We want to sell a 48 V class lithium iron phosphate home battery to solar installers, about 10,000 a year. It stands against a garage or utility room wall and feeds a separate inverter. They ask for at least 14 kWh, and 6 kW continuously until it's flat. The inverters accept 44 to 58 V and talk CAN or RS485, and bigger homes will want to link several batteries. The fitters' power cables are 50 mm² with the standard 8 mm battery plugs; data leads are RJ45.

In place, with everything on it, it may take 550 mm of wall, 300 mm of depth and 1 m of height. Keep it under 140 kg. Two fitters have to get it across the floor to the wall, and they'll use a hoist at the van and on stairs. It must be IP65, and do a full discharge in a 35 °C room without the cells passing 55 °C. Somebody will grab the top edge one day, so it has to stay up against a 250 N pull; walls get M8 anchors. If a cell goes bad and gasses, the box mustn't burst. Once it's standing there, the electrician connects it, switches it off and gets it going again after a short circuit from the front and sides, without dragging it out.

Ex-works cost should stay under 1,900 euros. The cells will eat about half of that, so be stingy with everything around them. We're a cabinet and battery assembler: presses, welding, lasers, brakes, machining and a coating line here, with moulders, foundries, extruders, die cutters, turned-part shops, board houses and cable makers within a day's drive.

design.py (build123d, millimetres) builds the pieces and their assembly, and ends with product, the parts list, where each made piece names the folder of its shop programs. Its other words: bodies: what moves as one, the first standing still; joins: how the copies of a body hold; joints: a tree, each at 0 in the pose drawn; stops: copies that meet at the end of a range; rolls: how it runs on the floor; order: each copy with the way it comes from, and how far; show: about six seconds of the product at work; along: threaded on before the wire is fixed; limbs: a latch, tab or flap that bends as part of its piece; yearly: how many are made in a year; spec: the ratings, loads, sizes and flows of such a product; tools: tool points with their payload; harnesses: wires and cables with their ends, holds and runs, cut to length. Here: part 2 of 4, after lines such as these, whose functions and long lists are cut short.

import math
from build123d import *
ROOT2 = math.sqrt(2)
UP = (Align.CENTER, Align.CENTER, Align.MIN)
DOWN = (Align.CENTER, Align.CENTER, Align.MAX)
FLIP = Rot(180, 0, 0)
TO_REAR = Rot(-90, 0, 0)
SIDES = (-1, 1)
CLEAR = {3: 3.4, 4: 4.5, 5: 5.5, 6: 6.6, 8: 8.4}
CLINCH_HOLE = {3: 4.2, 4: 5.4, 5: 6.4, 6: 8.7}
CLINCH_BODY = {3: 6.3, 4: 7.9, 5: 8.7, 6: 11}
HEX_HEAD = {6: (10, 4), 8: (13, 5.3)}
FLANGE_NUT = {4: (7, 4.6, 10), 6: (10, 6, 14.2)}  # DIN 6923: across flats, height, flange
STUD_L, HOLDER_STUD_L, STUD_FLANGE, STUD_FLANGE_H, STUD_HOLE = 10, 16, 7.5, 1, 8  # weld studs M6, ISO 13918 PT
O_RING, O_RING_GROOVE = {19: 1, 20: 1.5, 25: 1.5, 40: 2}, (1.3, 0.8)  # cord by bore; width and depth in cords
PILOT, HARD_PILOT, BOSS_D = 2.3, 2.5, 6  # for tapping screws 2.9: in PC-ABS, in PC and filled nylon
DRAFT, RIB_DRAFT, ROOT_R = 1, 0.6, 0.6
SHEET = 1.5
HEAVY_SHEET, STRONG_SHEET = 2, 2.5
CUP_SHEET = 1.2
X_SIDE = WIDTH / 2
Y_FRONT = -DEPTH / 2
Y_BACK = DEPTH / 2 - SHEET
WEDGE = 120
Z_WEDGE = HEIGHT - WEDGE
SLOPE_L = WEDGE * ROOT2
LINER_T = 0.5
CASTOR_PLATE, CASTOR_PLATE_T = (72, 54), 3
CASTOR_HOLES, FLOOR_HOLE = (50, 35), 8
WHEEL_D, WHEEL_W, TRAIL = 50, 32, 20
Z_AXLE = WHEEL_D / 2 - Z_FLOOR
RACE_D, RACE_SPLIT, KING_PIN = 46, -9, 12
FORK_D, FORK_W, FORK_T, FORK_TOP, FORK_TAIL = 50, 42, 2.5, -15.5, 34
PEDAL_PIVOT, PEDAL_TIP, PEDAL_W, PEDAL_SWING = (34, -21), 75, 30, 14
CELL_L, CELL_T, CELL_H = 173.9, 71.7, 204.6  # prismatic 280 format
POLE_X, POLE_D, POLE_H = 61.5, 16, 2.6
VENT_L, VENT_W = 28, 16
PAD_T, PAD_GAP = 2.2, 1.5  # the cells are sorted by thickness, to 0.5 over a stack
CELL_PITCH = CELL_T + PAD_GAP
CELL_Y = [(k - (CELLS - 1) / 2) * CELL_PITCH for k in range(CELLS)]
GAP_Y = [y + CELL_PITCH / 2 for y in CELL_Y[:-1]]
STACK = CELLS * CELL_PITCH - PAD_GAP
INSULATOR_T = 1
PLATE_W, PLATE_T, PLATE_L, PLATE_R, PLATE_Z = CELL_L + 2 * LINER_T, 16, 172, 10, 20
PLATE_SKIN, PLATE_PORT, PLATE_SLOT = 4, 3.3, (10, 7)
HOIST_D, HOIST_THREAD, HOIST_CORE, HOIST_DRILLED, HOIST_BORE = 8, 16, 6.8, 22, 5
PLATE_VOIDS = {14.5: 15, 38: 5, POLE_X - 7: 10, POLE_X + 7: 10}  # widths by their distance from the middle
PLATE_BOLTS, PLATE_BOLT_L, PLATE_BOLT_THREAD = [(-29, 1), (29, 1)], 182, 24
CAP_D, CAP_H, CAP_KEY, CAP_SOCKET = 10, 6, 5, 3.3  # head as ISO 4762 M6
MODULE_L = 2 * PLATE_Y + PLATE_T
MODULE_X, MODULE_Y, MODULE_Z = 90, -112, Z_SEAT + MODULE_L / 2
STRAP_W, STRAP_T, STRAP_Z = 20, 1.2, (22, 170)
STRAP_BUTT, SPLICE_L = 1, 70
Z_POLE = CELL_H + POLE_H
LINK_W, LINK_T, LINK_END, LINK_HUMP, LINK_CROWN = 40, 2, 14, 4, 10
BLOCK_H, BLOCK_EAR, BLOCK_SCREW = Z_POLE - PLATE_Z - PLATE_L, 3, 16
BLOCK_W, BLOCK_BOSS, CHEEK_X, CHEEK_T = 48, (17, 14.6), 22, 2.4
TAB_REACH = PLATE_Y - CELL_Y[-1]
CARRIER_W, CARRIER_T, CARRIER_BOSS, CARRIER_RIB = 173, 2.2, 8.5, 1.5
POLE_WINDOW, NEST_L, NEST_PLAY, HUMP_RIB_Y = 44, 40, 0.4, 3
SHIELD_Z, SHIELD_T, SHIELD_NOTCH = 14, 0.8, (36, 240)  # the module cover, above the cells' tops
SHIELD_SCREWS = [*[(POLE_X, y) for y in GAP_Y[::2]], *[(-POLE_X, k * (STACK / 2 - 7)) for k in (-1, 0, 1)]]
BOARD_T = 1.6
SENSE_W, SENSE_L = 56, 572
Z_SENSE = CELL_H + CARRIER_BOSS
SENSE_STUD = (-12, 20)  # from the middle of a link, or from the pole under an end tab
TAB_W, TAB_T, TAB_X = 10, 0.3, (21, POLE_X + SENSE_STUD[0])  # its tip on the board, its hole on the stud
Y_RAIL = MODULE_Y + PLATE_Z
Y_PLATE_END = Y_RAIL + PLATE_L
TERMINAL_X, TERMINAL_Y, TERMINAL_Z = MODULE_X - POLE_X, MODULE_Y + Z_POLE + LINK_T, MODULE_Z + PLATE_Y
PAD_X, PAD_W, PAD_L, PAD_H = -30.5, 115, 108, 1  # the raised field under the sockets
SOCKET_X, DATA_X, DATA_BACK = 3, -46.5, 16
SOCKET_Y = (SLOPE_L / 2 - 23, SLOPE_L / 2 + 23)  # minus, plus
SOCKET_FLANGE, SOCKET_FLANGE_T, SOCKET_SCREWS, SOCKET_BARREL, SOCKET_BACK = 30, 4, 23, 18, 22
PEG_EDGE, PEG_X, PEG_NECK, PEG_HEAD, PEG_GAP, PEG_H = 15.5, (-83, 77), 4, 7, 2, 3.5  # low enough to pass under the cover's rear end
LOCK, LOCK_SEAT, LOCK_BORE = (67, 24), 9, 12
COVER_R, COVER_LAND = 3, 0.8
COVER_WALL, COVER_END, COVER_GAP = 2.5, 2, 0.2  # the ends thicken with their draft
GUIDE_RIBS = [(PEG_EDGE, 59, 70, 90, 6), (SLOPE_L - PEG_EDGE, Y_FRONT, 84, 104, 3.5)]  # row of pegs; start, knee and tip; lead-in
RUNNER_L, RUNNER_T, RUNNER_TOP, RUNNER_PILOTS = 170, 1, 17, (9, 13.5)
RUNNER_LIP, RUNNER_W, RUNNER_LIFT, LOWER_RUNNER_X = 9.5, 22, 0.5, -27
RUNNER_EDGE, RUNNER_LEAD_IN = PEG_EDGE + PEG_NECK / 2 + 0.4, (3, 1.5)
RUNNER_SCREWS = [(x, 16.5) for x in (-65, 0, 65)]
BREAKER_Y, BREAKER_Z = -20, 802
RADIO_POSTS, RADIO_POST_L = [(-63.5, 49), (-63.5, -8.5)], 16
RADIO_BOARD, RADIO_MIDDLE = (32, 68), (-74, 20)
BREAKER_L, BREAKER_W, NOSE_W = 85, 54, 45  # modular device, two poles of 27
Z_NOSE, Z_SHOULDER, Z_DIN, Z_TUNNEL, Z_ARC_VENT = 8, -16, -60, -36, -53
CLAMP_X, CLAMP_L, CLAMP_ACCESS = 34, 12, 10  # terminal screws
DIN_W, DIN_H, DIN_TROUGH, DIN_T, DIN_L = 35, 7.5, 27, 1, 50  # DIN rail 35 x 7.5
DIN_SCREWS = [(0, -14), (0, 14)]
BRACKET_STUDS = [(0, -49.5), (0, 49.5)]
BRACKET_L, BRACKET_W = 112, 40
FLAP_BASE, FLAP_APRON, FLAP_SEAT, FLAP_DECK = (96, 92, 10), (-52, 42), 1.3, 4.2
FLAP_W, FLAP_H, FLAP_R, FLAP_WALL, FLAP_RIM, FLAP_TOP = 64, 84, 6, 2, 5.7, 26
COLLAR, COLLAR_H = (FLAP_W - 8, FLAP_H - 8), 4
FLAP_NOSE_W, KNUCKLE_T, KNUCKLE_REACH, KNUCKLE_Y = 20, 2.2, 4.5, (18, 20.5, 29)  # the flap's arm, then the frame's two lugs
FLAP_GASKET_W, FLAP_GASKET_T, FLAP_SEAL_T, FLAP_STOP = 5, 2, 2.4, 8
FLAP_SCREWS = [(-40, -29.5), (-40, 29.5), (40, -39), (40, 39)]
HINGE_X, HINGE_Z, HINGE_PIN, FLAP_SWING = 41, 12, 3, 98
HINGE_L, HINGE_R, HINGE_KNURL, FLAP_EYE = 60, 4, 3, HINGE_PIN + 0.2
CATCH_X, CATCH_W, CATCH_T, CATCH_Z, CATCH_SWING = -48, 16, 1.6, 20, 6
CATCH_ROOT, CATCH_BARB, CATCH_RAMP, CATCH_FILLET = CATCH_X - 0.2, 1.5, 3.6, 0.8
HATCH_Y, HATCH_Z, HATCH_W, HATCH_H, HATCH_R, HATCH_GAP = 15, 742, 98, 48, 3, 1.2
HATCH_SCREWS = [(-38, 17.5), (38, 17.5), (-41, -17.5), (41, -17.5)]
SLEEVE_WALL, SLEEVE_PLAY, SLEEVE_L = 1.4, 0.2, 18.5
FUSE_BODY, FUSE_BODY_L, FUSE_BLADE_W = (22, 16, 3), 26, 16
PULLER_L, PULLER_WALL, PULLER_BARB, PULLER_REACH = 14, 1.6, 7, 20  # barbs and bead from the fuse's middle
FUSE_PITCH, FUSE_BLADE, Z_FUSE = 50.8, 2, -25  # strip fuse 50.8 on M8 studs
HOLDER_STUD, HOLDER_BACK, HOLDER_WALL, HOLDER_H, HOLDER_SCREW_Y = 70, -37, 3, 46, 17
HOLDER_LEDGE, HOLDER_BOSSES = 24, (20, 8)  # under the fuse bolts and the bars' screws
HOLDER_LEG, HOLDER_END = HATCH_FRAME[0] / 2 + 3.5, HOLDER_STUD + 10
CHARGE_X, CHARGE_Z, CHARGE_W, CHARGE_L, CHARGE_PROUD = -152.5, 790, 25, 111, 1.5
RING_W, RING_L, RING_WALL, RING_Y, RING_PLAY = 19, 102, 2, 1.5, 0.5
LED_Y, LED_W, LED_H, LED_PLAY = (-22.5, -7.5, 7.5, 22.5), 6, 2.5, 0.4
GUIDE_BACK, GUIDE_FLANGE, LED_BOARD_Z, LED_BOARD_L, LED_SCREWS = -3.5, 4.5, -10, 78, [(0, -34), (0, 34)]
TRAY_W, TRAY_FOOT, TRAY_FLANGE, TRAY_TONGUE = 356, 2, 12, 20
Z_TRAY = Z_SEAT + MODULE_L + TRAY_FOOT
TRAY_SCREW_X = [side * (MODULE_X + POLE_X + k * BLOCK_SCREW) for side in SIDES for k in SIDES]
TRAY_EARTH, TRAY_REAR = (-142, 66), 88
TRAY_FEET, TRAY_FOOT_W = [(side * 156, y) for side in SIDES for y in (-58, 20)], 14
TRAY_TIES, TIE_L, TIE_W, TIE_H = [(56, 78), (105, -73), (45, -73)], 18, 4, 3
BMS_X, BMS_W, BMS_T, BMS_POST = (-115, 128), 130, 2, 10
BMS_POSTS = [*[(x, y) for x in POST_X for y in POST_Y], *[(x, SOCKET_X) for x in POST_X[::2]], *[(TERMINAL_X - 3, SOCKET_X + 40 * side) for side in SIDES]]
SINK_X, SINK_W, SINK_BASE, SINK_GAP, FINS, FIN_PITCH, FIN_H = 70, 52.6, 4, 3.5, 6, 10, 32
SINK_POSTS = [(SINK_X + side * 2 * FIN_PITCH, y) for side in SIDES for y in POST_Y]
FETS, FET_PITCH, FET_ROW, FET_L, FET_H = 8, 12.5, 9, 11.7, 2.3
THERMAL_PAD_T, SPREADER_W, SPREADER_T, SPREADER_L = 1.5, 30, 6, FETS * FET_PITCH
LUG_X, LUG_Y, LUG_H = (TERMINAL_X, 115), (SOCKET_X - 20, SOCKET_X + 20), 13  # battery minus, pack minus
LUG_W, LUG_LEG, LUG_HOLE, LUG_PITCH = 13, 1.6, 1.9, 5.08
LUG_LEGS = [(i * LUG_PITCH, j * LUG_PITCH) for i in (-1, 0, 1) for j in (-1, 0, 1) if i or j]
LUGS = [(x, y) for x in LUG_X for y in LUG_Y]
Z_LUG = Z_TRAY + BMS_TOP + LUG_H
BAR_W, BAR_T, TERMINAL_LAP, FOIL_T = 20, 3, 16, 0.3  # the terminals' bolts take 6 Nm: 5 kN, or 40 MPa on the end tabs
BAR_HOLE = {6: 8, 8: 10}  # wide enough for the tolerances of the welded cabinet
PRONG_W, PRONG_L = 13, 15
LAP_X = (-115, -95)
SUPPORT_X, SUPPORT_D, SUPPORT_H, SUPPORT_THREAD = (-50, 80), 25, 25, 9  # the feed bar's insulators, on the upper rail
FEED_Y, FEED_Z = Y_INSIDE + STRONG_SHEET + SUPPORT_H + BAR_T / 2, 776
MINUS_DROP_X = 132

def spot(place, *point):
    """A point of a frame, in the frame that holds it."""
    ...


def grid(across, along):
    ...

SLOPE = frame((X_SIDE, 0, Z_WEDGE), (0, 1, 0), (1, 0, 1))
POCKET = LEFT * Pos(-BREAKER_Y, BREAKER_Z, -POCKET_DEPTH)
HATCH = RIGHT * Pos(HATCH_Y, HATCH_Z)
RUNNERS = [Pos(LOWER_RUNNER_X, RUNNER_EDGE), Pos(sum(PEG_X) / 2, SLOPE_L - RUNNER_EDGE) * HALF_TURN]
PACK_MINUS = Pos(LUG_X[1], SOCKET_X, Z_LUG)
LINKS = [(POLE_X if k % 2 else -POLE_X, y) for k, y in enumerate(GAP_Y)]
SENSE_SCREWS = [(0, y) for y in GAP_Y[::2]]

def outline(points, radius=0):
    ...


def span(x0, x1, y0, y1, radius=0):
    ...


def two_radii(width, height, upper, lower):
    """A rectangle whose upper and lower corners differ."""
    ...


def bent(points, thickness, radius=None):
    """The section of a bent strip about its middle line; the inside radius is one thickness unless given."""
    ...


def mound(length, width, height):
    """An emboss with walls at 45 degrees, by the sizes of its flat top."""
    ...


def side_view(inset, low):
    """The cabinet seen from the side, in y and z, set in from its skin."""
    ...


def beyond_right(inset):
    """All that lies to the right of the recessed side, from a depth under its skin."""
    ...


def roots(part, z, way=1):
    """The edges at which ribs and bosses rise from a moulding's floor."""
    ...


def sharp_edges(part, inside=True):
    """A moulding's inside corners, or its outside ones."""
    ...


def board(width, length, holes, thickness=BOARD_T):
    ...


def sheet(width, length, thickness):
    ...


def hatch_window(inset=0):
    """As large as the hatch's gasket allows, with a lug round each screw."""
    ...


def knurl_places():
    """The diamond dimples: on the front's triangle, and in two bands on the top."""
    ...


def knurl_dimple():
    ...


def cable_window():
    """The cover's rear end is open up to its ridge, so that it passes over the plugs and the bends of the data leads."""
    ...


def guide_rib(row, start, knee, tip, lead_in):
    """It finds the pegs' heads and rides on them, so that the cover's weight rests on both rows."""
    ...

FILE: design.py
def make_corner_cover():
    """A hollow wedge that is drawn square to the slope; slides form its two ends."""
    cabinet = SLOPE.inverse()
    with BuildPart() as hollow:
        with BuildSketch(Plane(cabinet * Plane.YZ.location)):
            with Locations((0, COVER_END - COVER_WALL)):
                add(side_view(COVER_END, Z_WEDGE - WEDGE))
        extrude(amount=X_SIDE)
        add(cabinet * beyond_right(COVER_WALL), mode=Mode.SUBTRACT)
        with BuildSketch(Plane.XY.offset(-1)):
            add(span(Y_FRONT + COVER_END, Y_BACK - COVER_END, -10, SLOPE_L + 10))
        extrude(amount=WEDGE, taper=RIB_DRAFT, mode=Mode.INTERSECT)
        fillet([edge for edge in sharp_edges(hollow.part, inside=False) if edge.center().Z > 0], 1)
        with BuildSketch(Plane.XY.offset(RUNNER_TOP)):  # bosses for the runners
            with Locations(*[runner * Pos(*hole) for runner in RUNNERS for hole in RUNNER_SCREWS]):
                Circle(BOSS_D / 2 - 0.3)
        extrude(amount=40, taper=-RIB_DRAFT, mode=Mode.SUBTRACT)
        with Locations((*LOCK, LOCK_SEAT - COVER_WALL)):  # well and foot of the locking screw
            Cone(LOCK_BORE / 2 + 1.7, LOCK_BORE / 2 + 2.2, 30, align=UP, mode=Mode.SUBTRACT)
        with Locations(LOCK):
            Cone(4.5, 4.7, LOCK_SEAT, align=UP, mode=Mode.SUBTRACT)
        fillet([edge for edge in sharp_edges(hollow.part, inside=False) if edge.center().Z > COVER_WALL and edge.length < math.pi * LOCK_BORE], ROOT_R)
        with BuildSketch(Plane.XY.offset(2)):  # rib that stops against the lower peg
            add(span(Y_FRONT, PEG_X[0] - PEG_HEAD / 2, PEG_EDGE - 0.75, PEG_EDGE + 0.75))
        extrude(amount=20, taper=-RIB_DRAFT, mode=Mode.SUBTRACT)
        for rib in GUIDE_RIBS:
            add(guide_rib(*rib), mode=Mode.SUBTRACT)
    with BuildPart() as cover:
        with BuildSketch(Plane(cabinet * Plane.YZ.offset(X_SIDE).location)):
            add(side_view(0, Z_WEDGE + COVER_LAND))
        extrude(amount=COVER_LAND - WEDGE)
        fillet([edge for edge in cover.faces().sort_by(Axis.X.located(cabinet))[-1].edges() if edge.center().Z > COVER_WALL], COVER_R)
        add(cabinet * beyond_right(0), mode=Mode.SUBTRACT)
        split(bisect_by=Plane.XY.offset(COVER_GAP))
        add(hollow.part, mode=Mode.SUBTRACT)
        add(cable_window(), mode=Mode.SUBTRACT)
        with Locations((*LOCK, LOCK_SEAT)):
            Cone(LOCK_BORE / 2 - 0.2, LOCK_BORE / 2 + 0.3, 30, align=UP, mode=Mode.SUBTRACT)
            Cylinder(CLEAR[5] / 2, LOCK_SEAT, align=DOWN, mode=Mode.SUBTRACT)
        fillet(sharp_edges(cover.part).filter_by(GeomType.CIRCLE).sort_by_distance((*LOCK, LOCK_SEAT))[0], ROOT_R)
        for runner, depth in zip(RUNNERS, RUNNER_PILOTS):
            with Locations(*[runner * Pos(*hole, RUNNER_TOP) for hole in RUNNER_SCREWS]):
                Cone(PILOT / 2 + 0.05, PILOT / 2 - 0.1, depth, align=UP, mode=Mode.SUBTRACT)
        dimple = knurl_dimple()
        with Locations(*[cabinet * place for place in knurl_places()]):
            add(dimple, mode=Mode.SUBTRACT)
    return cover.part


def make_cover_runner():
    """Its low edge slides under the heads of the pegs."""
    low, high = RUNNER_LIFT + RUNNER_T / 2, RUNNER_TOP - RUNNER_T / 2
    with BuildPart() as runner:
        with BuildSketch(Plane.YZ):
            add(bent([(0, low), (RUNNER_LIP, low), (RUNNER_LIP, high), (RUNNER_W, high)], RUNNER_T))
        extrude(amount=RUNNER_L / 2, both=True)
        with BuildSketch():
            for end in SIDES:
                add(outline([(end * (RUNNER_L / 2 - RUNNER_LEAD_IN[0]), 0), (end * RUNNER_L / 2, 0), (end * RUNNER_L / 2, RUNNER_LEAD_IN[1])]))
        extrude(amount=RUNNER_TOP, mode=Mode.SUBTRACT)
        with Locations(*RUNNER_SCREWS):
            Hole(1.6)
    return runner.part


# ---------------------------------------------------------------- Breaker flap


def make_flap_frame(drilled=True):
    reach, width = FLAP_APRON
    with BuildPart() as base:
        with BuildSketch(Plane(Pos(0, 0, FLAP_DECK) * FLIP)) as deck:  # with an apron under the catch
            RectangleRounded(*FLAP_BASE)
            add(span(reach, 0, -width / 2, width / 2, 2))
            fillet([corner for corner in deck.vertices() if math.isclose(corner.X, -FLAP_BASE[0] / 2) and abs(corner.Y) < width / 2 + 1], 1.5)
        extrude(amount=FLAP_DECK - FLAP_SEAT, taper=DRAFT)
        with BuildSketch(Plane.XY.offset(FLAP_DECK)):  # collar inside the seal
            RectangleRounded(*COLLAR, FLAP_WALL + 1.5)
        extrude(amount=COLLAR_H, taper=DRAFT)
        with BuildSketch(Plane.XY.offset(FLAP_DECK)):
            RectangleRounded(*(size - 2 * FLAP_WALL for size in COLLAR), 1.5)
        extrude(amount=COLLAR_H, taper=-DRAFT, mode=Mode.SUBTRACT)
        with BuildSketch(Plane.XY.offset(FLAP_DECK)):  # hinge lugs
            with Locations(*[(HINGE_X, side * y) for side in SIDES for y in KNUCKLE_Y[1:]]):
                Rectangle(2 * KNUCKLE_REACH + 1, KNUCKLE_T)
        extrude(amount=HINGE_Z + KNUCKLE_REACH - FLAP_DECK, taper=DRAFT)
        fillet(base.edges().filter_by(Axis.Y).group_by(Axis.Z)[-1], HINGE_R)
        fillet(sharp_edges(base.part), 0.8)
        with BuildSketch(Plane.XZ) as catch:  # catch, with its barb and thumb piece
            back, tip = CATCH_X - CATCH_T, FLAP_TOP
            add(outline([(back - 0.2, FLAP_DECK), (back - 1.3, FLAP_DECK), (back, FLAP_DECK - 1), (CATCH_ROOT, FLAP_DECK), (CATCH_X, CATCH_Z), (CATCH_X + CATCH_BARB, CATCH_Z),
                         (CATCH_X + CATCH_BARB, CATCH_Z + 0.6), (CATCH_X, CATCH_Z + CATCH_RAMP), (CATCH_X - 0.1, tip), (back + 0.1, tip)]))
            fillet(catch.vertices().sort_by_distance((back, FLAP_DECK))[0], CATCH_FILLET)
        extrude(amount=CATCH_W / 2, both=True)
        with BuildSketch(Plane.YZ.offset(CATCH_X)):  # draft on the catch's edges
            for side in SIDES:
                add(outline([(side * CATCH_W / 2, FLAP_DECK), (side * CATCH_W / 2, tip), (side * (CATCH_W / 2 - 0.5), tip)]))
        extrude(amount=3, both=True, mode=Mode.SUBTRACT)
        with Locations(*FLAP_SCREWS):  # stops outside the gasket
            Cone(FLAP_STOP / 2 - 0.1, FLAP_STOP / 2, FLAP_SEAT, align=UP)
            Cone(CLEAR[4] / 2 + 0.1, CLEAR[4] / 2, FLAP_DECK, align=UP, mode=Mode.SUBTRACT)
        with BuildSketch():
            RectangleRounded(NOSE_W + 2, BREAKER_W + 2, 1)
            add(span(CATCH_ROOT, CATCH_X + 3, -CATCH_W / 2 - 0.5, CATCH_W / 2 + 0.5))  # window under the barb
        extrude(amount=FLAP_DECK, mode=Mode.SUBTRACT)
        if drilled:
            with Locations(Pos(HINGE_X, 0, HINGE_Z) * TO_REAR):
                Hole(HINGE_PIN / 2)
    return base.part


def make_breaker_flap(drilled=True):
    rise = FLAP_TOP - FLAP_RIM
    with BuildPart() as flap:
        with BuildSketch(Plane.XY.offset(FLAP_RIM)):
            RectangleRounded(FLAP_W, FLAP_H, FLAP_R)
        extrude(amount=rise, taper=DRAFT)
        fillet(flap.edges().group_by(Axis.Z)[-1], 3)
        with BuildSketch(Plane.XY.offset(FLAP_RIM)) as nose:  # nose under the catch
            add(span(CATCH_X + 0.15, 1 - FLAP_W / 2, -FLAP_NOSE_W / 2, FLAP_NOSE_W / 2))
            fillet(nose.vertices().group_by(Axis.X)[0], FLAP_WALL)
        extrude(amount=CATCH_Z - FLAP_RIM, taper=DRAFT)
        with BuildSketch(Plane.XY.offset(FLAP_RIM)):
            add(span(CATCH_X + 0.15 + FLAP_WALL, -FLAP_W / 2, FLAP_WALL - FLAP_NOSE_W / 2, FLAP_NOSE_W / 2 - FLAP_WALL))
        extrude(amount=CATCH_Z - FLAP_RIM - FLAP_WALL, taper=DRAFT, mode=Mode.SUBTRACT)
        with BuildSketch(Plane.XY.offset(FLAP_RIM)):  # hinge arms
            for y in (-KNUCKLE_Y[0], KNUCKLE_Y[0]):
                add(span(FLAP_W / 2 - 1, HINGE_X + KNUCKLE_REACH, y - KNUCKLE_T / 2, y + KNUCKLE_T / 2))
        extrude(amount=HINGE_Z + KNUCKLE_REACH - FLAP_RIM, taper=DRAFT)
        fillet(flap.edges().filter_by(Axis.Y).filter_by_position(Axis.X, HINGE_X, HINGE_X + 5), HINGE_R)
        fillet(sharp_edges(flap.part), FLAP_WALL / 4)
        with BuildPart(mode=Mode.SUBTRACT) as hollow:
            with BuildSketch(Plane.XY.offset(FLAP_RIM)):
                RectangleRounded(FLAP_W - 2 * FLAP_WALL, FLAP_H - 2 * FLAP_WALL, FLAP_R - FLAP_WALL)
            extrude(amount=rise - FLAP_WALL, taper=DRAFT)
            fillet(hollow.edges().group_by(Axis.Z)[-1], 1)
        if drilled:
            with Locations(Pos(HINGE_X, 0, HINGE_Z) * TO_REAR):
                Hole(FLAP_EYE / 2)
    return flap.part


def breaker_openings(grow):
    """An outline round the breaker's window and the holes over its terminal screws."""
    with BuildSketch() as sketch:
        Rectangle(FLAP_W + 2 * (grow - FLAP_GASKET_W), FLAP_H + 2 * (grow - FLAP_GASKET_W))
        Rectangle(2 * (CLAMP_X + grow) + CLAMP_ACCESS + 1, BREAKER_W / 2 + 2 * grow + CLAMP_ACCESS + 1)
        fillet(sketch.vertices(), FLAP_R)
    return sketch.sketch


def make_flap_gasket():
    """A narrow band under the frame."""
    with BuildPart() as gasket:
        with BuildSketch():
            add(breaker_openings(FLAP_GASKET_W))
            add(breaker_openings(0), mode=Mode.SUBTRACT)
        extrude(amount=FLAP_GASKET_T)
    return gasket.part


def make_flap_seal():
    with BuildPart() as seal:
        with BuildSketch():
            RectangleRounded(FLAP_W + 3, FLAP_H + 3, FLAP_R + 1.5)
            RectangleRounded(*(size + 1.6 for size in COLLAR), FLAP_WALL + 2.3, mode=Mode.SUBTRACT)
        extrude(amount=FLAP_SEAL_T)
    return seal.part


# ---------------------------------------------------------------- Charge bar


def make_charge_bezel():
    with BuildPart() as bezel:
        with BuildSketch():
            SlotOverall(CHARGE_L, CHARGE_W, rotation=90)
        extrude(amount=CHARGE_PROUD)
        fillet(bezel.edges().group_by(Axis.Z)[-1], 0.8)
        with BuildSketch():
            with Locations((0, RING_Y)):
                SlotOverall(RING_L + RING_PLAY, RING_W + RING_PLAY, rotation=90)
        extrude(amount=CHARGE_PROUD, mode=Mode.SUBTRACT)
    return bezel.part


def make_light_guide():
    """Bonded behind the front; its rim is the status ring, its bosses carry the LED board."""
    with BuildPart() as guide:
        with BuildSketch(Plane.XY.offset(GUIDE_BACK)):
            with Locations((0, RING_Y)):
                SlotOverall(RING_L + 2 * GUIDE_FLANGE, RING_W + 2 * GUIDE_FLANGE, rotation=90)
            with Locations(*[(0, y) for y in LED_Y]):
                Rectangle(LED_W + LED_PLAY, LED_H + LED_PLAY, mode=Mode.SUBTRACT)
        extrude(amount=-SHEET - GUIDE_BACK)
        with BuildSketch(Plane.XY.offset(-SHEET)):
            with Locations((0, RING_Y)):
                SlotOverall(RING_L, RING_W, rotation=90)
                SlotOverall(RING_L - 2 * RING_WALL, RING_W - 2 * RING_WALL, rotation=90, mode=Mode.SUBTRACT)
        extrude(amount=SHEET + CHARGE_PROUD)
        fillet(sharp_edges(guide.part).group_by(Axis.Z)[-1], 0.3)
        with Locations(*[(x, y, LED_BOARD_Z) for x, y in LED_SCREWS]):
            Cone(BOSS_D / 2, BOSS_D / 2 + 0.15, GUIDE_BACK - LED_BOARD_Z, align=UP)
            Cylinder(HARD_PILOT / 2, GUIDE_BACK - LED_BOARD_Z + 0.5, align=UP, mode=Mode.SUBTRACT)
        fillet(roots(guide.part, GUIDE_BACK, -1), ROOT_R)
    return guide.part


def make_charge_lens():
    with BuildPart() as lens:
        with BuildSketch():
            with Locations((0, RING_Y)):
                SlotOverall(RING_L - 2 * RING_WALL - 0.4, RING_W - 2 * RING_WALL - 0.4, rotation=90)
            with Locations(*[(0, y) for y in LED_Y]):
                Rectangle(LED_W + LED_PLAY, LED_H + LED_PLAY, mode=Mode.SUBTRACT)
        extrude(amount=SHEET + CHARGE_PROUD)
    return lens.part


def make_light_pipe():
    with BuildPart() as pipe:
        with BuildSketch():
            Rectangle(LED_W + 0.1, LED_H + 0.1)
        extrude(amount=CHARGE_PROUD - GUIDE_BACK, taper=RIB_DRAFT)
        Box(LED_W + 3, LED_H + 3, 2, align=DOWN)  # collar
    return pipe.part


def make_led_board():
    return board(CHARGE_W, LED_BOARD_L, LED_SCREWS)


def make_radio_board():
    return board(*RADIO_BOARD, [(x - RADIO_MIDDLE[0], y - RADIO_MIDDLE[1]) for x, y in RADIO_POSTS])


# ---------------------------------------------------------------- Cell modules


def end_plate_section():
    """The straps run over its round edges at +Y."""
    void_h = PLATE_T - 2 * PLATE_SKIN
    with BuildSketch() as section:
        add(two_radii(PLATE_W, PLATE_T, PLATE_R, 1))
        for x, width in PLATE_VOIDS.items():
            with Locations((-x, 0), (x, 0)):
                RectangleRounded(width, void_h, 2, mode=Mode.SUBTRACT)
        Circle(HOIST_BORE / 2, mode=Mode.SUBTRACT)
        with Locations(*[(x, 0) for x, _ in PLATE_BOLTS]):
            SlotOverall(*PLATE_SLOT, rotation=90, mode=Mode.SUBTRACT)
        with Locations((-POLE_X, 0), (POLE_X, 0)):  # ports for tapping screws 4.2, each open to the void beside it
            with Locations((PLATE_PORT - BLOCK_SCREW, 0), (BLOCK_SCREW - PLATE_PORT, 0)):
                Rectangle(2 * PLATE_PORT, 1.8, mode=Mode.SUBTRACT)
            with Locations((-BLOCK_SCREW, 0), (BLOCK_SCREW, 0)):
                Circle(PLATE_PORT / 2, mode=Mode.SUBTRACT)
    return section.sketch


def make_end_plate():
    """A hollow extrusion. A rod of the lifting beam screws into the end that faces the lid, so nothing of the hoist lies beside or under the module."""
    with BuildPart() as plate:
        extrude(end_plate_section(), PLATE_L)
        with Locations((0, 0, PLATE_L)):
            CounterBoreHole(HOIST_CORE / 2, HOIST_D / 2, HOIST_THREAD, HOIST_DRILLED)
    return plate.part


def make_module_bolt():
    """Draws an end plate onto its rail."""
    with BuildPart() as bolt:
        Cylinder(CAP_D / 2, CAP_H, align=UP)
        chamfer(bolt.edges().sort_by(Axis.Z)[-1], 0.5)
        add(shank(6, PLATE_BOLT_L))
        with BuildSketch(Plane.XY.offset(CAP_H)):
            RegularPolygon(CAP_KEY / 2, 6, major_radius=False)
        extrude(amount=-CAP_SOCKET, mode=Mode.SUBTRACT)
    return bolt.part


def make_cell_pad():
    return sheet(CELL_L - 6, CELL_H - 10, PAD_T)


def make_end_insulator():
    return sheet(CELL_L, CELL_H, INSULATOR_T)


def make_side_liner():
    return sheet(CELL_H, STACK, LINER_T)


def make_base_liner():
    return sheet(PLATE_W, STACK + 2 * INSULATOR_T, LINER_T)


def make_strap():
    """A loop of strip, closed by its splice and slipped on while the stack is in the press.
    Cells at the end of their life push with up to 50 kN: 520 MPa in the four legs, which lets the stack grow by 1.7."""
    with BuildPart() as strap:
        with BuildSketch():
            RectangleRounded(PLATE_W + 2 * STRAP_T, MODULE_L + 2 * STRAP_T, PLATE_R + STRAP_T)
            RectangleRounded(PLATE_W, MODULE_L, PLATE_R, mode=Mode.SUBTRACT)
            with Locations((-PLATE_W / 2, 0)):
                Rectangle(4 * STRAP_T, STRAP_BUTT, mode=Mode.SUBTRACT)
        extrude(amount=STRAP_W)
    return strap.part


def make_strap_splice():
    return sheet(STRAP_W, SPLICE_L, STRAP_T)


def make_link_carrier():
    """Lies on the cells, locates each link by its edges and its hump, and carries the sensing board and the cover.
    Wide windows keep it off the welds and let the links lie on the poles alone; the vents stay free."""
    nest, barrier = LINK_W / 2 + NEST_PLAY, CARRIER_W / 2 - 1.4
    nests = [*[(x, y, NEST_L) for x, y in LINKS], *[(POLE_X, side * (STACK / 2 - 13), 12) for side in SIDES]]
    with BuildPart() as carrier:
        with BuildSketch():
            RectangleRounded(CARRIER_W, STACK, 3)
        extrude(amount=CARRIER_T)
        with BuildSketch(Plane.XY.offset(CARRIER_T)) as barriers:  # outside the links and between them, with the cover's bosses
            with Locations((-barrier, 0), (barrier, 0)):
                Rectangle(CARRIER_RIB, STACK - 8)
            for x, y in LINKS:
                add(span(-math.copysign(POLE_X - nest, x), -math.copysign(barrier, x), y - CARRIER_RIB / 2, y + CARRIER_RIB / 2))
            with Locations(*SHIELD_SCREWS):
                Circle(BOSS_D / 2 + 0.2)
            fillet([corner for corner in barriers.vertices() if all(abs(corner.Y - y) > 0.1 for _, y in SHIELD_SCREWS)], 0.6)
        extrude(amount=SHIELD_Z - CARRIER_T, taper=RIB_DRAFT)
        with BuildSketch(Plane.XY.offset(CARRIER_T)):  # ribs under the sensing board
            with Locations(*[(0, y) for y in (CELL_Y[0] - VENT_W, *GAP_Y[1::2], CELL_Y[-1] + VENT_W)]):
                SlotOverall(SENSE_W - 4, CARRIER_RIB)
        extrude(amount=CARRIER_BOSS - CARRIER_T, taper=DRAFT)
        with BuildSketch(Plane.XY.offset(CARRIER_T)):  # ribs in the humps
            with Locations(*[(x, y + side * HUMP_RIB_Y) for x, y in LINKS for side in SIDES]):
                SlotOverall(LINK_W / 2, CARRIER_RIB)
        extrude(amount=POLE_H + LINK_HUMP - CARRIER_T, taper=DRAFT)
        with BuildSketch(Plane.XY.offset(CARRIER_T)):  # a rib along each link's inner edge
            for x, y, length in nests:
                with Locations((x - math.copysign(nest + CARRIER_RIB / 2, x), y)):
                    SlotOverall(length, CARRIER_RIB, rotation=90)
        extrude(amount=LINK_T)
        with Locations(*[(x, y, CARRIER_BOSS) for x, y in SENSE_SCREWS]):
            Cone(BOSS_D / 2 + 0.2, BOSS_D / 2, CARRIER_BOSS - CARRIER_T, align=DOWN)
        for places, top in ((SENSE_SCREWS, CARRIER_BOSS), (SHIELD_SCREWS, SHIELD_Z)):
            with Locations(*[(x, y, top) for x, y in places]):
                Cone(PILOT / 2 - 0.1, PILOT / 2 + 0.05, top - CARRIER_RIB, align=DOWN, mode=Mode.SUBTRACT)
        fillet(roots(carrier.part, CARRIER_T), 0.5)
        with BuildSketch(Plane.XY.offset(CARRIER_T)):  # two stubs at each link's outer edge
            with Locations(*[(math.copysign(POLE_X + nest + barrier, x) / 2, y + end * length / 2) for x, y, length in nests for end in SIDES]):
                Rectangle(barrier - POLE_X - nest, CARRIER_RIB)
        extrude(amount=LINK_T)
        with BuildSketch():
            with Locations(*[(side * POLE_X, y) for side in SIDES for y in CELL_Y]):
                Circle(POLE_WINDOW / 2)
            with Locations(*[(0, y) for y in CELL_Y]):
                SlotOverall(VENT_L + 4, VENT_W + 4)
        extrude(amount=CARRIER_T, mode=Mode.SUBTRACT)
    return carrier.part


def make_module_cover():
    """Keeps hands and tools off the links and terminals; the notches pass the sensing lead and the key for the module bolts."""
    edge, (notch, root) = CARRIER_W / 2, SHIELD_NOTCH
    end = [(edge, MODULE_L / 2), (notch, MODULE_L / 2), (notch, root), (-notch, root), (-notch, STACK / 2), (-edge, STACK / 2)]
    with BuildPart() as cover:
        with BuildSketch():
            add(outline(end + [(x, -y) for x, y in end[::-1]], 3))
            with Locations(*[(0, y) for y in CELL_Y[1:-1]]):
                SlotOverall(VENT_L + 8, VENT_W + 8, mode=Mode.SUBTRACT)
            with Locations(*SHIELD_SCREWS):
                Circle(CLEAR[3] / 2, mode=Mode.SUBTRACT)
        extrude(amount=SHIELD_T)
    return cover.part


def make_cell_link():
    """The hump gives as the cells swell; the holes over the poles let the welder's camera find them."""
    end, low, high = CELL_PITCH / 2 + LINK_END, LINK_T / 2, LINK_T / 2 + LINK_HUMP
    crown, foot = LINK_CROWN / 2, LINK_CROWN / 2 + LINK_HUMP
    with BuildPart() as link:
        with BuildSketch(Plane.YZ):
            add(bent([(-end, low), (-foot, low), (-crown, high), (crown, high), (foot, low), (end, low)], LINK_T))
        extrude(amount=LINK_W / 2, both=True)
        fillet(link.edges().filter_by(Axis.Z).group_by(lambda edge: abs(edge.center().Y))[-1], 3)
        with Locations((0, -CELL_PITCH / 2), (0, CELL_PITCH / 2), SENSE_STUD):
            Hole(2)
    return link.part


def make_end_tab():
    """From the last pole, at its origin, to the terminal block; it has a hole for the sense stud at either end of the module."""
    with BuildPart() as tab:
        with BuildSketch():
            add(span(-LINK_W / 2, LINK_W / 2, -LINK_END, TAB_REACH + PLATE_T / 2, 3))
            with Locations((0, 0), *[(side * SENSE_STUD[0], SENSE_STUD[1]) for side in SIDES]):
                Circle(2, mode=Mode.SUBTRACT)
            with Locations((0, TAB_REACH)):
                Circle(CLEAR[6] / 2, mode=Mode.SUBTRACT)
        extrude(amount=LINK_T)
    return tab.part


def make_terminal_block():
    """Keeps a flange nut from turning under the end tab, so that no plastic lies in the bolted joint.
    Its cheek carries the cover; the upper blocks turn theirs inward, as a barrier between plus and minus."""
    flats, height, _ = FLANGE_NUT[6]
    seat, floor = BLOCK_H - 1.2, BLOCK_H - height - 0.3
    with BuildPart() as block:
        with BuildSketch():
            RectangleRounded(BLOCK_W, PLATE_T, 1.5)
            with Locations((-BLOCK_SCREW, 0), (BLOCK_SCREW, 0)):
                Circle(CLEAR[4] / 2, mode=Mode.SUBTRACT)
        extrude(amount=BLOCK_EAR)
        with BuildSketch(Plane.XY.offset(BLOCK_EAR)):
            SlotOverall(*BLOCK_BOSS)
        extrude(amount=seat - BLOCK_EAR, taper=RIB_DRAFT)
        with BuildSketch(Plane.XY.offset(BLOCK_EAR)):
            with Locations((CHEEK_X, 0)):
                RectangleRounded(CHEEK_T, BLOCK_BOSS[1], 0.8)
        extrude(amount=BLOCK_H - POLE_H + SHIELD_Z - BLOCK_EAR, taper=RIB_DRAFT)
        fillet(roots(block.part, BLOCK_EAR), ROOT_R)
        with BuildSketch(Plane.XY.offset(seat)):
            RegularPolygon(flats / 2 + 0.2, 6, major_radius=False)
        extrude(amount=floor - seat, taper=DRAFT, mode=Mode.SUBTRACT)
        with Locations((0, 0, floor)):  # room for the bolt's tip
            Cone(4.3, 4.5, floor - BLOCK_EAR, align=DOWN, mode=Mode.SUBTRACT)
    return block.part


def make_sense_board():
    with BuildPart() as sense:
        add(board(SENSE_W, SENSE_L, SENSE_SCREWS))
        with BuildSketch():
            with Locations(*[(0, y) for y in CELL_Y]):
                SlotOverall(VENT_L + 2, VENT_W + 2)
        extrude(amount=BOARD_T, mode=Mode.SUBTRACT)
    return sense.part


def make_sense_tab():
    """Clamped to a link's stud at its origin, soldered to the sensing board at -X."""
    low, high = TAB_T / 2, Z_SENSE + BOARD_T - Z_POLE - LINK_T + TAB_T / 2
    with BuildPart() as tab:
        with BuildSketch(Plane.XZ):
            add(bent([(TAB_X[0] - TAB_X[1], high), (-7 - high + low, high), (-7, low), (TAB_W / 2, low)], TAB_T, 1))
        extrude(amount=TAB_W / 2, both=True)
        Hole(CLEAR[4] / 2)
    return tab.part


# ---------------------------------------------------------------- Electrical bay


def make_tray(formed=True):
    """The bulkhead over the modules: tongues into the upper rail, tabs onto the end plates."""
    half, middle, front = TRAY_W / 2 - SHEET / 2, SHEET / 2, Y_RAIL + 1
    tab_x, tab_w, root = MODULE_X + POLE_X, 2 * BLOCK_SCREW + 12, Y_PLATE_END - 5
    with BuildPart() as tray:
        with BuildSketch(Plane.XZ.offset(-root)):
            add(bent([(-half, TRAY_FLANGE), (-half, middle), (half, middle), (half, TRAY_FLANGE)], SHEET))
        extrude(amount=root - front)
        with BuildSketch():
            add(span(tab_w / 2 + 4 - tab_x, tab_x - tab_w / 2 - 4, 0, TRAY_REAR, 3))
            with Locations((-MODULE_X, front), (MODULE_X, front)):
                RectangleRounded(TRAY_TONGUE, 16, 3)
        extrude(amount=SHEET)
        for side in SIDES:
            with BuildSketch(Plane.YZ.offset(side * tab_x)):
                add(bent([(root, middle), (Y_PLATE_END + middle, middle), (Y_PLATE_END + middle, -TRAY_FOOT - PLATE_T + 1)], SHEET))
            extrude(amount=tab_w / 2, both=True)
        with Locations(*[Pos(x, Y_PLATE_END, TERMINAL_Z - Z_TRAY) * TO_REAR for x in TRAY_SCREW_X]):
            Hole(CLEAR[4] / 2 + 0.25)
        with Locations(*BMS_POSTS, *SINK_POSTS):
            Hole(CLINCH_HOLE[3] / 2)
        with Locations(TRAY_EARTH):
            Hole(2)
        if formed:
            foot = mound(TRAY_FOOT_W, TRAY_FOOT_W, TRAY_FOOT)
            for z, mode in ((0, Mode.ADD), (SHEET, Mode.SUBTRACT)):
                with Locations(*[Pos(x, y, z) * FLIP for x, y in TRAY_FEET]):
                    add(foot, mode=mode)
            for x, y in TRAY_TIES:  # lanced bridges for cable ties
                for z, mode in ((SHEET, Mode.ADD), (0, Mode.SUBTRACT)):
                    with BuildSketch(Plane.XZ.offset(-y)):
                        with Locations((x, z)):
                            Trapezoid(TIE_L + (2 * z - SHEET) * (ROOT2 - 1), TIE_H, 45, align=(Align.CENTER, Align.MIN))
                    extrude(amount=TIE_W / 2, both=True, mode=mode)
    return tray.part


BMS_MIDDLE = (sum(BMS_X) / 2, SOCKET_X)
FET_PLACES = [(SINK_X + side * FET_ROW, SOCKET_X + (k - (FETS - 1) / 2) * FET_PITCH) for side in SIDES for k in range(FETS)]


def make_bms_board():
    own = lambda points: [(x - BMS_MIDDLE[0], y - BMS_MIDDLE[1]) for x, y in points]
    with BuildPart() as bms:
        add(board(BMS_X[1] - BMS_X[0], BMS_W, own(BMS_POSTS + SINK_POSTS), BMS_T))
        with Locations(*own(LUGS)):
            with Locations(*LUG_LEGS):
                Hole(LUG_HOLE / 2)
    return bms.part


def sink_section():
    with BuildSketch() as section:
        add(span(-SINK_W / 2, SINK_W / 2, 0, SINK_BASE))
        with Locations((0, SINK_BASE)):
            with GridLocations(FIN_PITCH, 0, FINS, 1):
                add(outline([(-1.3, 0), (1.3, 0), (0.8, FIN_H), (-0.8, FIN_H)]))
        fillet([corner for corner in section.vertices() if corner.Y != SINK_BASE or abs(corner.X) < SINK_W / 2 - 1], 0.6)
    return section.sketch


def make_heat_sink():
    with BuildPart() as sink:
        extrude(Plane.XZ * sink_section(), BMS_W / 2, both=True)
        with Locations(*[(x - SINK_X, y - SOCKET_X) for x, y in SINK_POSTS]):
            Hole(CLEAR[3] / 2)
    return sink.part


def make_thermal_pad():
    return sheet(SPREADER_W + 2, SPREADER_L, THERMAL_PAD_T)


def make_heat_spreader():
    """Lies between two pads under the MOSFETs: it backs the board against the sink's pad, and leads half of their heat into the tray."""
    with BuildPart() as spreader:
        Box(SPREADER_W, SPREADER_L, SPREADER_T)
    return spreader.part


def make_breaker_bracket():
    """A hat behind the control pocket, whose legs are the breaker's end stops."""
    foot, back, leg = -CUP_SHEET - SHEET / 2, Z_DIN - DIN_H - SHEET / 2, BREAKER_W / 2 + 0.5 + SHEET / 2
    end = BRACKET_L / 2
    with BuildPart() as bracket:
        with BuildSketch(Plane.YZ):
            add(bent([(-end, foot), (-leg, foot), (-leg, back), (leg, back), (leg, foot), (end, foot)], SHEET))
        extrude(amount=BRACKET_W / 2, both=True)
        with Locations(*BRACKET_STUDS, *DIN_SCREWS):
            Hole(CLEAR[4] / 2)
    return bracket.part


def make_din_rail():
    """DIN rail 35 x 7.5, its back on z = 0."""
    wall, low, high = (DIN_TROUGH - DIN_T) / 2, DIN_T / 2, DIN_H - DIN_T / 2
    with BuildPart() as rail:
        with BuildSketch(Plane.XZ):
            add(bent([(-DIN_W / 2, high), (-wall, high), (-wall, low), (wall, low), (wall, high), (DIN_W / 2, high)], DIN_T, 0.8))
        extrude(amount=DIN_L / 2, both=True)
        with Locations(*DIN_SCREWS):
            Hole(CLINCH_HOLE[4] / 2)
    return rail.part


def breaker_fork(side, y, z):
    """Joins the breaker's two poles, and turns its leg to a bar that lies at y and z in the cabinet."""
    holes = [spot(POCKET.inverse(), x, y, z) for x in LAP_X]
    reach, level, end = holes[1][0], holes[1][1], holes[1][2] - BAR_W / 2
    tip, yoke, half = BREAKER_L / 2 - PRONG_L, BREAKER_L / 2 + 1.5, BREAKER_W / 4 + PRONG_W / 2
    with BuildPart() as fork:
        with BuildSketch(Plane.XZ):
            add(bent([(side * tip, Z_TUNNEL), (reach, Z_TUNNEL), (reach, end)], BAR_T))
        extrude(amount=BREAKER_W, both=True)
        with BuildSketch() as flat:
            add(span(side * yoke, side * (yoke + BAR_W), min(-half, level - BAR_W / 2), half))
            add(span(side * yoke, reach + side * BAR_W, level - BAR_W / 2, level + BAR_W / 2))
            for pole in SIDES:
                add(span(side * tip, side * yoke, pole * (half - PRONG_W), pole * half))
            fillet(flat.vertices(), 1.5)
        extrude(amount=end - 1, dir=(0, 0, 1), mode=Mode.INTERSECT)
        with Locations(*[Pos(*hole) * Rot(0, 90, 0) for hole in holes]):
            Hole(CLINCH_HOLE[6] / 2)
    return fork.part


def make_inlet_fork():
    return breaker_fork(-1, TERMINAL_Y - BAR_T / 2, BREAKER_Z)


def make_outlet_fork():
    return breaker_fork(1, FEED_Y - BAR_T, FEED_Z)


def make_bridge_bar():
    with BuildPart() as bar:
        with BuildSketch():
            RectangleRounded(2 * TERMINAL_X + 2 * BAR_W, BAR_W, 3)
            with Locations((-TERMINAL_X, 0), (TERMINAL_X, 0)):
                Circle(BAR_HOLE[6] / 2, mode=Mode.SUBTRACT)
        extrude(amount=BAR_T)
    return bar.part


def make_battery_plus_bar():
    """From the left module to the inlet fork."""
    half, rise, laps = BAR_W / 2, BREAKER_Z - TERMINAL_Z, [-x - TERMINAL_X for x in LAP_X]
    with BuildPart() as bar:
        with BuildSketch():
            add(outline([(-half, -TERMINAL_LAP), (half, -TERMINAL_LAP), (half, rise - half), (laps[0] + half, rise - half), (laps[0] + half, rise + half), (-half, rise + half)], 3))
            with Locations((0, 0), *[(x, rise) for x in laps]):
                Circle(BAR_HOLE[6] / 2, mode=Mode.SUBTRACT)
        extrude(amount=BAR_T)
    return bar.part


def make_battery_minus_bar():
    """From the right module to the management board."""
    half, back = BAR_W / 2, TERMINAL_Y + BAR_T / 2
    with BuildPart() as bar:
        with BuildSketch(Plane.YZ):
            add(bent([(LUG_Y[0] - half, BAR_T / 2), (back, BAR_T / 2), (back, TERMINAL_Z - Z_LUG - TERMINAL_LAP)], BAR_T))
        extrude(amount=half, both=True)
        with Locations(*[Pos(0, y) for y in LUG_Y], Pos(0, back, TERMINAL_Z - Z_LUG) * TO_REAR):
            Hole(BAR_HOLE[6] / 2)
    return bar.part

def make_feed_bar():
    """From the outlet fork, over two insulators behind the front, to the fuse."""
    half, stud = BAR_W / 2, -FUSE_PITCH / 2
    holes = [spot(HATCH.inverse(), x, FEED_Y, FEED_Z) for x in LAP_X + SUPPORT_X]
    corner, level, end = holes[0][0], holes[0][1], holes[0][2] - half
    with BuildPart() as bar:
        with BuildSketch(Plane.XZ):
            add(bent([(stud + half, Z_FUSE - BAR_T / 2), (corner, Z_FUSE - BAR_T / 2), (corner, end)], BAR_T))
        extrude(amount=level + half, both=True)
        with BuildSketch():
            add(outline([(stud + half, -half), (stud + half, level + half), (corner - half, level + half), (corner - half, level - half), (stud - half, level - half), (stud - half, -half)], 3))
            with Locations((stud, 0)):
                Circle(CLEAR[8] / 2, mode=Mode.SUBTRACT)
            with Locations((stud, HOLDER_SCREW_Y)):
                Circle(CLEAR[3] / 2, mode=Mode.SUBTRACT)
        extrude(amount=end - 1, dir=(0, 0, 1), mode=Mode.INTERSECT)
        with Locations(*[Pos(*hole) * Rot(0, 90, 0) for hole in holes]):
            Hole(BAR_HOLE[6] / 2)
    return bar.part


Z_SOCKET_BAR = PAD_H - SOCKET_BACK - BAR_T / 2


def make_plus_bar():
    """From the fuse, up under the slope, to the plus socket."""
    half, stud, slope = BAR_W / 2, FUSE_PITCH / 2, HATCH.inverse() * SLOPE
    _, top, depth = spot(slope, 0, SOCKET_Y[1] + half, Z_SOCKET_BAR)
    middle = Z_FUSE - BAR_T / 2
    leg = HATCH_Y + stud
    with BuildPart() as bar:
        with BuildSketch(Plane.YZ):
            add(bent([(-half, middle), (top + depth - middle, middle), (top, depth)], BAR_T))
        extrude(amount=stud + half, both=True)
        with BuildSketch(Plane(slope)):
            add(span(-WEDGE, leg - half, -WEDGE, SOCKET_Y[1] - half, 3))
            add(span(-WEDGE, SOCKET_X - half, 0, SLOPE_L))
        extrude(amount=WEDGE, both=True, mode=Mode.SUBTRACT)
        with Locations(slope * Pos(SOCKET_X, SOCKET_Y[1], Z_SOCKET_BAR)):
            Cylinder(BAR_HOLE[8] / 2, 2 * BAR_T, mode=Mode.SUBTRACT)
        with Locations((stud, 0)):  # close, as the fuse bolt's head bears round it
            Hole(CLEAR[8] / 2)
        with Locations((stud, HOLDER_SCREW_Y)):
            Hole(CLEAR[3] / 2)
    return bar.part


def make_minus_bar():
    """A flexible link of ten foils from the management board up to the minus socket. Only its laps are welded solid:
    between them it follows the cabinet's tolerances and the stack's growth, and leaves the soldered terminals unloaded."""
    half, slope, drop = BAR_W / 2, PACK_MINUS.inverse() * SLOPE, MINUS_DROP_X - LUG_X[1]
    knee, end = (spot(slope, SOCKET_X, SOCKET_Y[0] + along, Z_SOCKET_BAR) for along in (15, -half))
    head = LUG_Y[1] - SOCKET_X + half
    with BuildPart() as bar:
        with BuildSketch(Plane.XZ):
            add(bent([(-half, BAR_T / 2), (drop, BAR_T / 2), (drop, knee[2]), (knee[0], knee[2]), (end[0], end[2])], BAR_T))
        extrude(amount=head, both=True)
        with BuildSketch() as flat:
            Rectangle(BAR_W, 2 * head)
            add(span(0, WEDGE, -half, half))
            fillet(flat.vertices(), 2)
        extrude(amount=WEDGE, both=True, mode=Mode.INTERSECT)
        with Locations(*[(0, y - SOCKET_X) for y in LUG_Y]):
            Hole(BAR_HOLE[6] / 2)
        with Locations(slope * Pos(SOCKET_X, SOCKET_Y[0], Z_SOCKET_BAR)):
            Cylinder(BAR_HOLE[8] / 2, 2 * BAR_T, mode=Mode.SUBTRACT)
    return bar.part


def holder_line():
    """The middle line of the fuse holder's trough."""
    foot, back = -SHEET - HOLDER_WALL / 2, HOLDER_BACK + HOLDER_WALL / 2
    half = [(HOLDER_LEG - 1.5, back), (HOLDER_LEG, foot), (HOLDER_END, foot)]
    return [(-x, z) for x, z in half[::-1]] + half


def make_fuse_holder():
    """Strip holder 50.8: a trough on two studs of the right side, with pockets for the heads of the fuse bolts."""
    floor, seat = HOLDER_BACK + HOLDER_WALL, Z_FUSE - BAR_T
    studs = [(side * FUSE_PITCH / 2, 0) for side in SIDES]
    screws = [(x, HOLDER_SCREW_Y) for x, _ in studs]
    with BuildPart() as holder:
        with BuildSketch(Plane.XZ):
            add(bent(holder_line(), HOLDER_WALL, 1))
        extrude(amount=HOLDER_H / 2, both=True)
        with BuildSketch(Plane.XY.offset(floor - 1)):  # ledge that reaches under the sleeve and catches a dropped nut
            add(span(0.8 - HOLDER_LEG, HOLDER_LEG - 0.8, -HOLDER_H, HOLDER_WALL - HOLDER_H / 2))
        extrude(amount=HOLDER_LEDGE, taper=DRAFT)
        with BuildSketch(Plane.XY.offset(HOLDER_BACK)):
            Rectangle(2 * HOLDER_END + 10, HOLDER_H)
        extrude(amount=-HOLDER_BACK, taper=DRAFT, mode=Mode.INTERSECT)
        fillet(sharp_edges(holder.part), 0.8)
        with BuildSketch(Plane.XY.offset(floor)):
            for places, d in zip((studs, screws), HOLDER_BOSSES):
                with Locations(*places):
                    Circle(d / 2)
        extrude(amount=seat - floor, taper=DRAFT)
        fillet(roots(holder.part, floor), 1)
        with BuildSketch(Plane.XY.offset(seat)):
            with Locations(*studs):
                RegularPolygon(HEX_HEAD[8][0] / 2 + 0.2, 6, major_radius=False)
        extrude(amount=floor - seat, taper=DRAFT, mode=Mode.SUBTRACT)
        fillet(sharp_edges(holder.part), 0.8)
        with Locations(*[(x, y, seat) for x, y in screws]):
            Hole(HARD_PILOT / 2, 7.2)
        with BuildSketch():  # open slots take up the studs' spacing, and leave no knit line under the nuts
            with Locations((-HOLDER_END, 0), (HOLDER_END, 0)):
                SlotCenterToCenter(2 * (HOLDER_END - HOLDER_STUD), STUD_HOLE)
        extrude(amount=-SHEET - HOLDER_WALL, mode=Mode.SUBTRACT)
    return holder.part


def make_hatch_sleeve():
    """Lines the hatch's window down to the bars, so that a tool on a fuse nut meets no steel and nothing falls into the cabinet.
    Its flange is bonded behind the frame, on z = 0."""
    with BuildPart() as sleeve:
        with BuildSketch():
            RectangleRounded(HATCH_W, HATCH_H, HATCH_R)
        extrude(amount=SLEEVE_WALL)
        extrude(hatch_window(SLEEVE_PLAY), -HEAVY_SHEET, taper=DRAFT)
        with BuildSketch(Plane.XY.offset(SLEEVE_WALL)):
            add(hatch_window(SLEEVE_PLAY))
        extrude(amount=SLEEVE_L - SLEEVE_WALL, taper=RIB_DRAFT)
        fillet(roots(sleeve.part, SLEEVE_WALL), ROOT_R)
        for depth in (SLEEVE_L, -SLEEVE_WALL - HEAVY_SHEET):
            extrude(Pos(0, 0, SLEEVE_WALL) * hatch_window(SLEEVE_PLAY + SLEEVE_WALL), depth, taper=-RIB_DRAFT, mode=Mode.SUBTRACT)
        with Locations(*HATCH_SCREWS):
            Hole(CLINCH_BODY[3] / 2 + 0.4)
    return sleeve.part


def make_fuse_puller():
    """Snaps over the fuse's body, whose axis is Z; finger and thumb take its tab just behind the hatch."""
    width, height, radius = FUSE_BODY
    with BuildPart() as puller:
        with BuildSketch() as section:
            RectangleRounded(width + 2 * PULLER_WALL, height + 2 * PULLER_WALL, radius + PULLER_WALL)
            RectangleRounded(*FUSE_BODY, mode=Mode.SUBTRACT)
            add(span(-width, width, -height, -PULLER_BARB), mode=Mode.SUBTRACT)
            add(span(-PULLER_WALL / 2, PULLER_WALL / 2, height / 2, PULLER_REACH))
            with Locations((0, PULLER_REACH)):
                SlotOverall(3 * PULLER_WALL, PULLER_WALL)
            fillet([corner for corner in section.vertices() if math.isclose(abs(corner.X), PULLER_WALL / 2)], ROOT_R)
        extrude(amount=PULLER_L, taper=RIB_DRAFT)
    return puller.part


# ---------------------------------------------------------------- Bought units


def seal_groove(bore):
    """For an O-ring under a flange that bears on z = 0."""
    width, depth = (share * O_RING[bore] for share in O_RING_GROOVE)
    return make_ring(bore, bore + 2 * width, depth)


def make_castor_plate():
    neck = FORK_TOP - FORK_T - 0.1
    with BuildPart() as plate:
        with BuildSketch():
            RectangleRounded(*CASTOR_PLATE, 3)
        extrude(amount=-CASTOR_PLATE_T)
        with BuildSketch(Plane.XZ):  # upper race and king pin
            add(outline([(0, -CASTOR_PLATE_T), (RACE_D / 2 + 0.5, -CASTOR_PLATE_T), (RACE_D / 2 + 0.5, RACE_SPLIT + 1), (RACE_D / 2 - 0.5, RACE_SPLIT), (KING_PIN / 2, RACE_SPLIT),
                         (KING_PIN / 2, neck), (10, neck), (9, neck - 2), (0, neck - 2)]))
        revolve(axis=Axis.Z)
        with Locations(*[Pos(x, y, -CASTOR_PLATE_T) * FLIP for x, y in grid(*CASTOR_HOLES)]):
            CounterSinkHole(3.9, 6.72, depth=CASTOR_PLATE_T, counter_sink_angle=90)
    return plate.part


def make_castor_fork():
    nose, foot = -FORK_D / 2 - 0.5, Z_AXLE - 12
    with BuildPart() as fork:
        with BuildSketch(Plane.XY.offset(FORK_TOP)):
            Circle(FORK_D / 2)
            add(span(0, FORK_TAIL, -FORK_W / 2, FORK_W / 2))
        extrude(amount=FORK_TOP - foot, dir=(0, 0, -1))
        with BuildSketch(Plane.XY.offset(FORK_TOP - FORK_T)):
            Circle(FORK_D / 2 - FORK_T)
            add(span(0, FORK_TAIL, FORK_T - FORK_W / 2, FORK_W / 2 - FORK_T))
        extrude(amount=FORK_TOP - foot, dir=(0, 0, -1), mode=Mode.SUBTRACT)
        with BuildSketch(Plane.XZ) as cheek:
            add(outline([(nose, FORK_TOP), (nose, FORK_TOP - 5), (TRAIL - 8, foot), (FORK_TAIL, foot), (FORK_TAIL, FORK_TOP)]))
            fillet(cheek.vertices().group_by(Axis.Y)[0], 7)
        extrude(amount=FORK_D, both=True, mode=Mode.INTERSECT)
        with BuildSketch(Plane.XZ):  # lower race
            add(outline([(0, FORK_TOP), (RACE_D / 2, FORK_TOP), (RACE_D / 2 + 0.5, RACE_SPLIT - 1), (RACE_D / 2 - 0.5, RACE_SPLIT - 0.05), (0, RACE_SPLIT - 0.05)]))
        revolve(axis=Axis.Z)
        Hole(KING_PIN / 2 + 0.05)
        with Locations(Pos(TRAIL, 0, Z_AXLE) * TO_REAR):
            Hole(4)
            with Locations(*[(0, 0, side * (FORK_W / 2 + 2)) for side in SIDES]):  # seats of the axle's head and nut
                Cylinder(8.5, 4, mode=Mode.SUBTRACT)
    return fork.part


def make_brake_castor_fork():
    x, z = PEDAL_PIVOT
    with BuildPart() as fork:
        add(make_castor_fork())
        for side in SIDES:  # ears for the pedal
            with BuildSketch(Plane.XZ.offset(side * (FORK_W - FORK_T) / 2)):
                add(outline([(x, FORK_TOP), (x, z - 10), (x + 4, z - 6), (x + 7, z - 4), (x + 7, FORK_TOP)]))
            extrude(amount=FORK_T / 2, both=True)
        with Locations((x, 0, FORK_TOP)):
            Box(14, FORK_W - 2 * FORK_T, FORK_T, align=DOWN, mode=Mode.SUBTRACT)
        with Locations(Pos(x, 0, z) * TO_REAR):
            Cylinder(2, FORK_W + 2)
    return fork.part


def make_brake_pedal():
    x, z = PEDAL_PIVOT
    pressed = Pos(TRAIL, Z_AXLE) * Rot(0, 0, 50) * Pos(WHEEL_D / 2 + 1.5, 0)
    shoe = spot(Pos(x, z) * Rot(0, 0, PEDAL_SWING) * Pos(-x, -z) * pressed, 0, 0)[:2]
    with BuildPart() as pedal:
        with BuildSketch(Plane.XZ):
            add(outline([(x - 3.5, z + 5), (x - 3.5, z - 2), tuple(shoe), (x + 14, z - 5), (x + 21, z + 2), (x + 21, z + 5)]))
            with Locations(tuple(shoe)):
                Circle(1.5)
            with Locations(PEDAL_PIVOT):
                Circle(2.05, mode=Mode.SUBTRACT)
        extrude(amount=FORK_W / 2 - FORK_T - 0.2, both=True)
        with BuildSketch(Plane.XZ):  # tread
            add(bent([(x + 14, z + 4.5), (x + 25, z + 4.5), (x + 29, z + 3), (PEDAL_TIP, z + 3)], FORK_T))
        extrude(amount=PEDAL_W / 2, both=True)
        with Locations(Pos(x + 12.5, 0, z) * TO_REAR):  # rivet of the over-centre link
            Cylinder(2, FORK_W - 2)
    return pedal.part
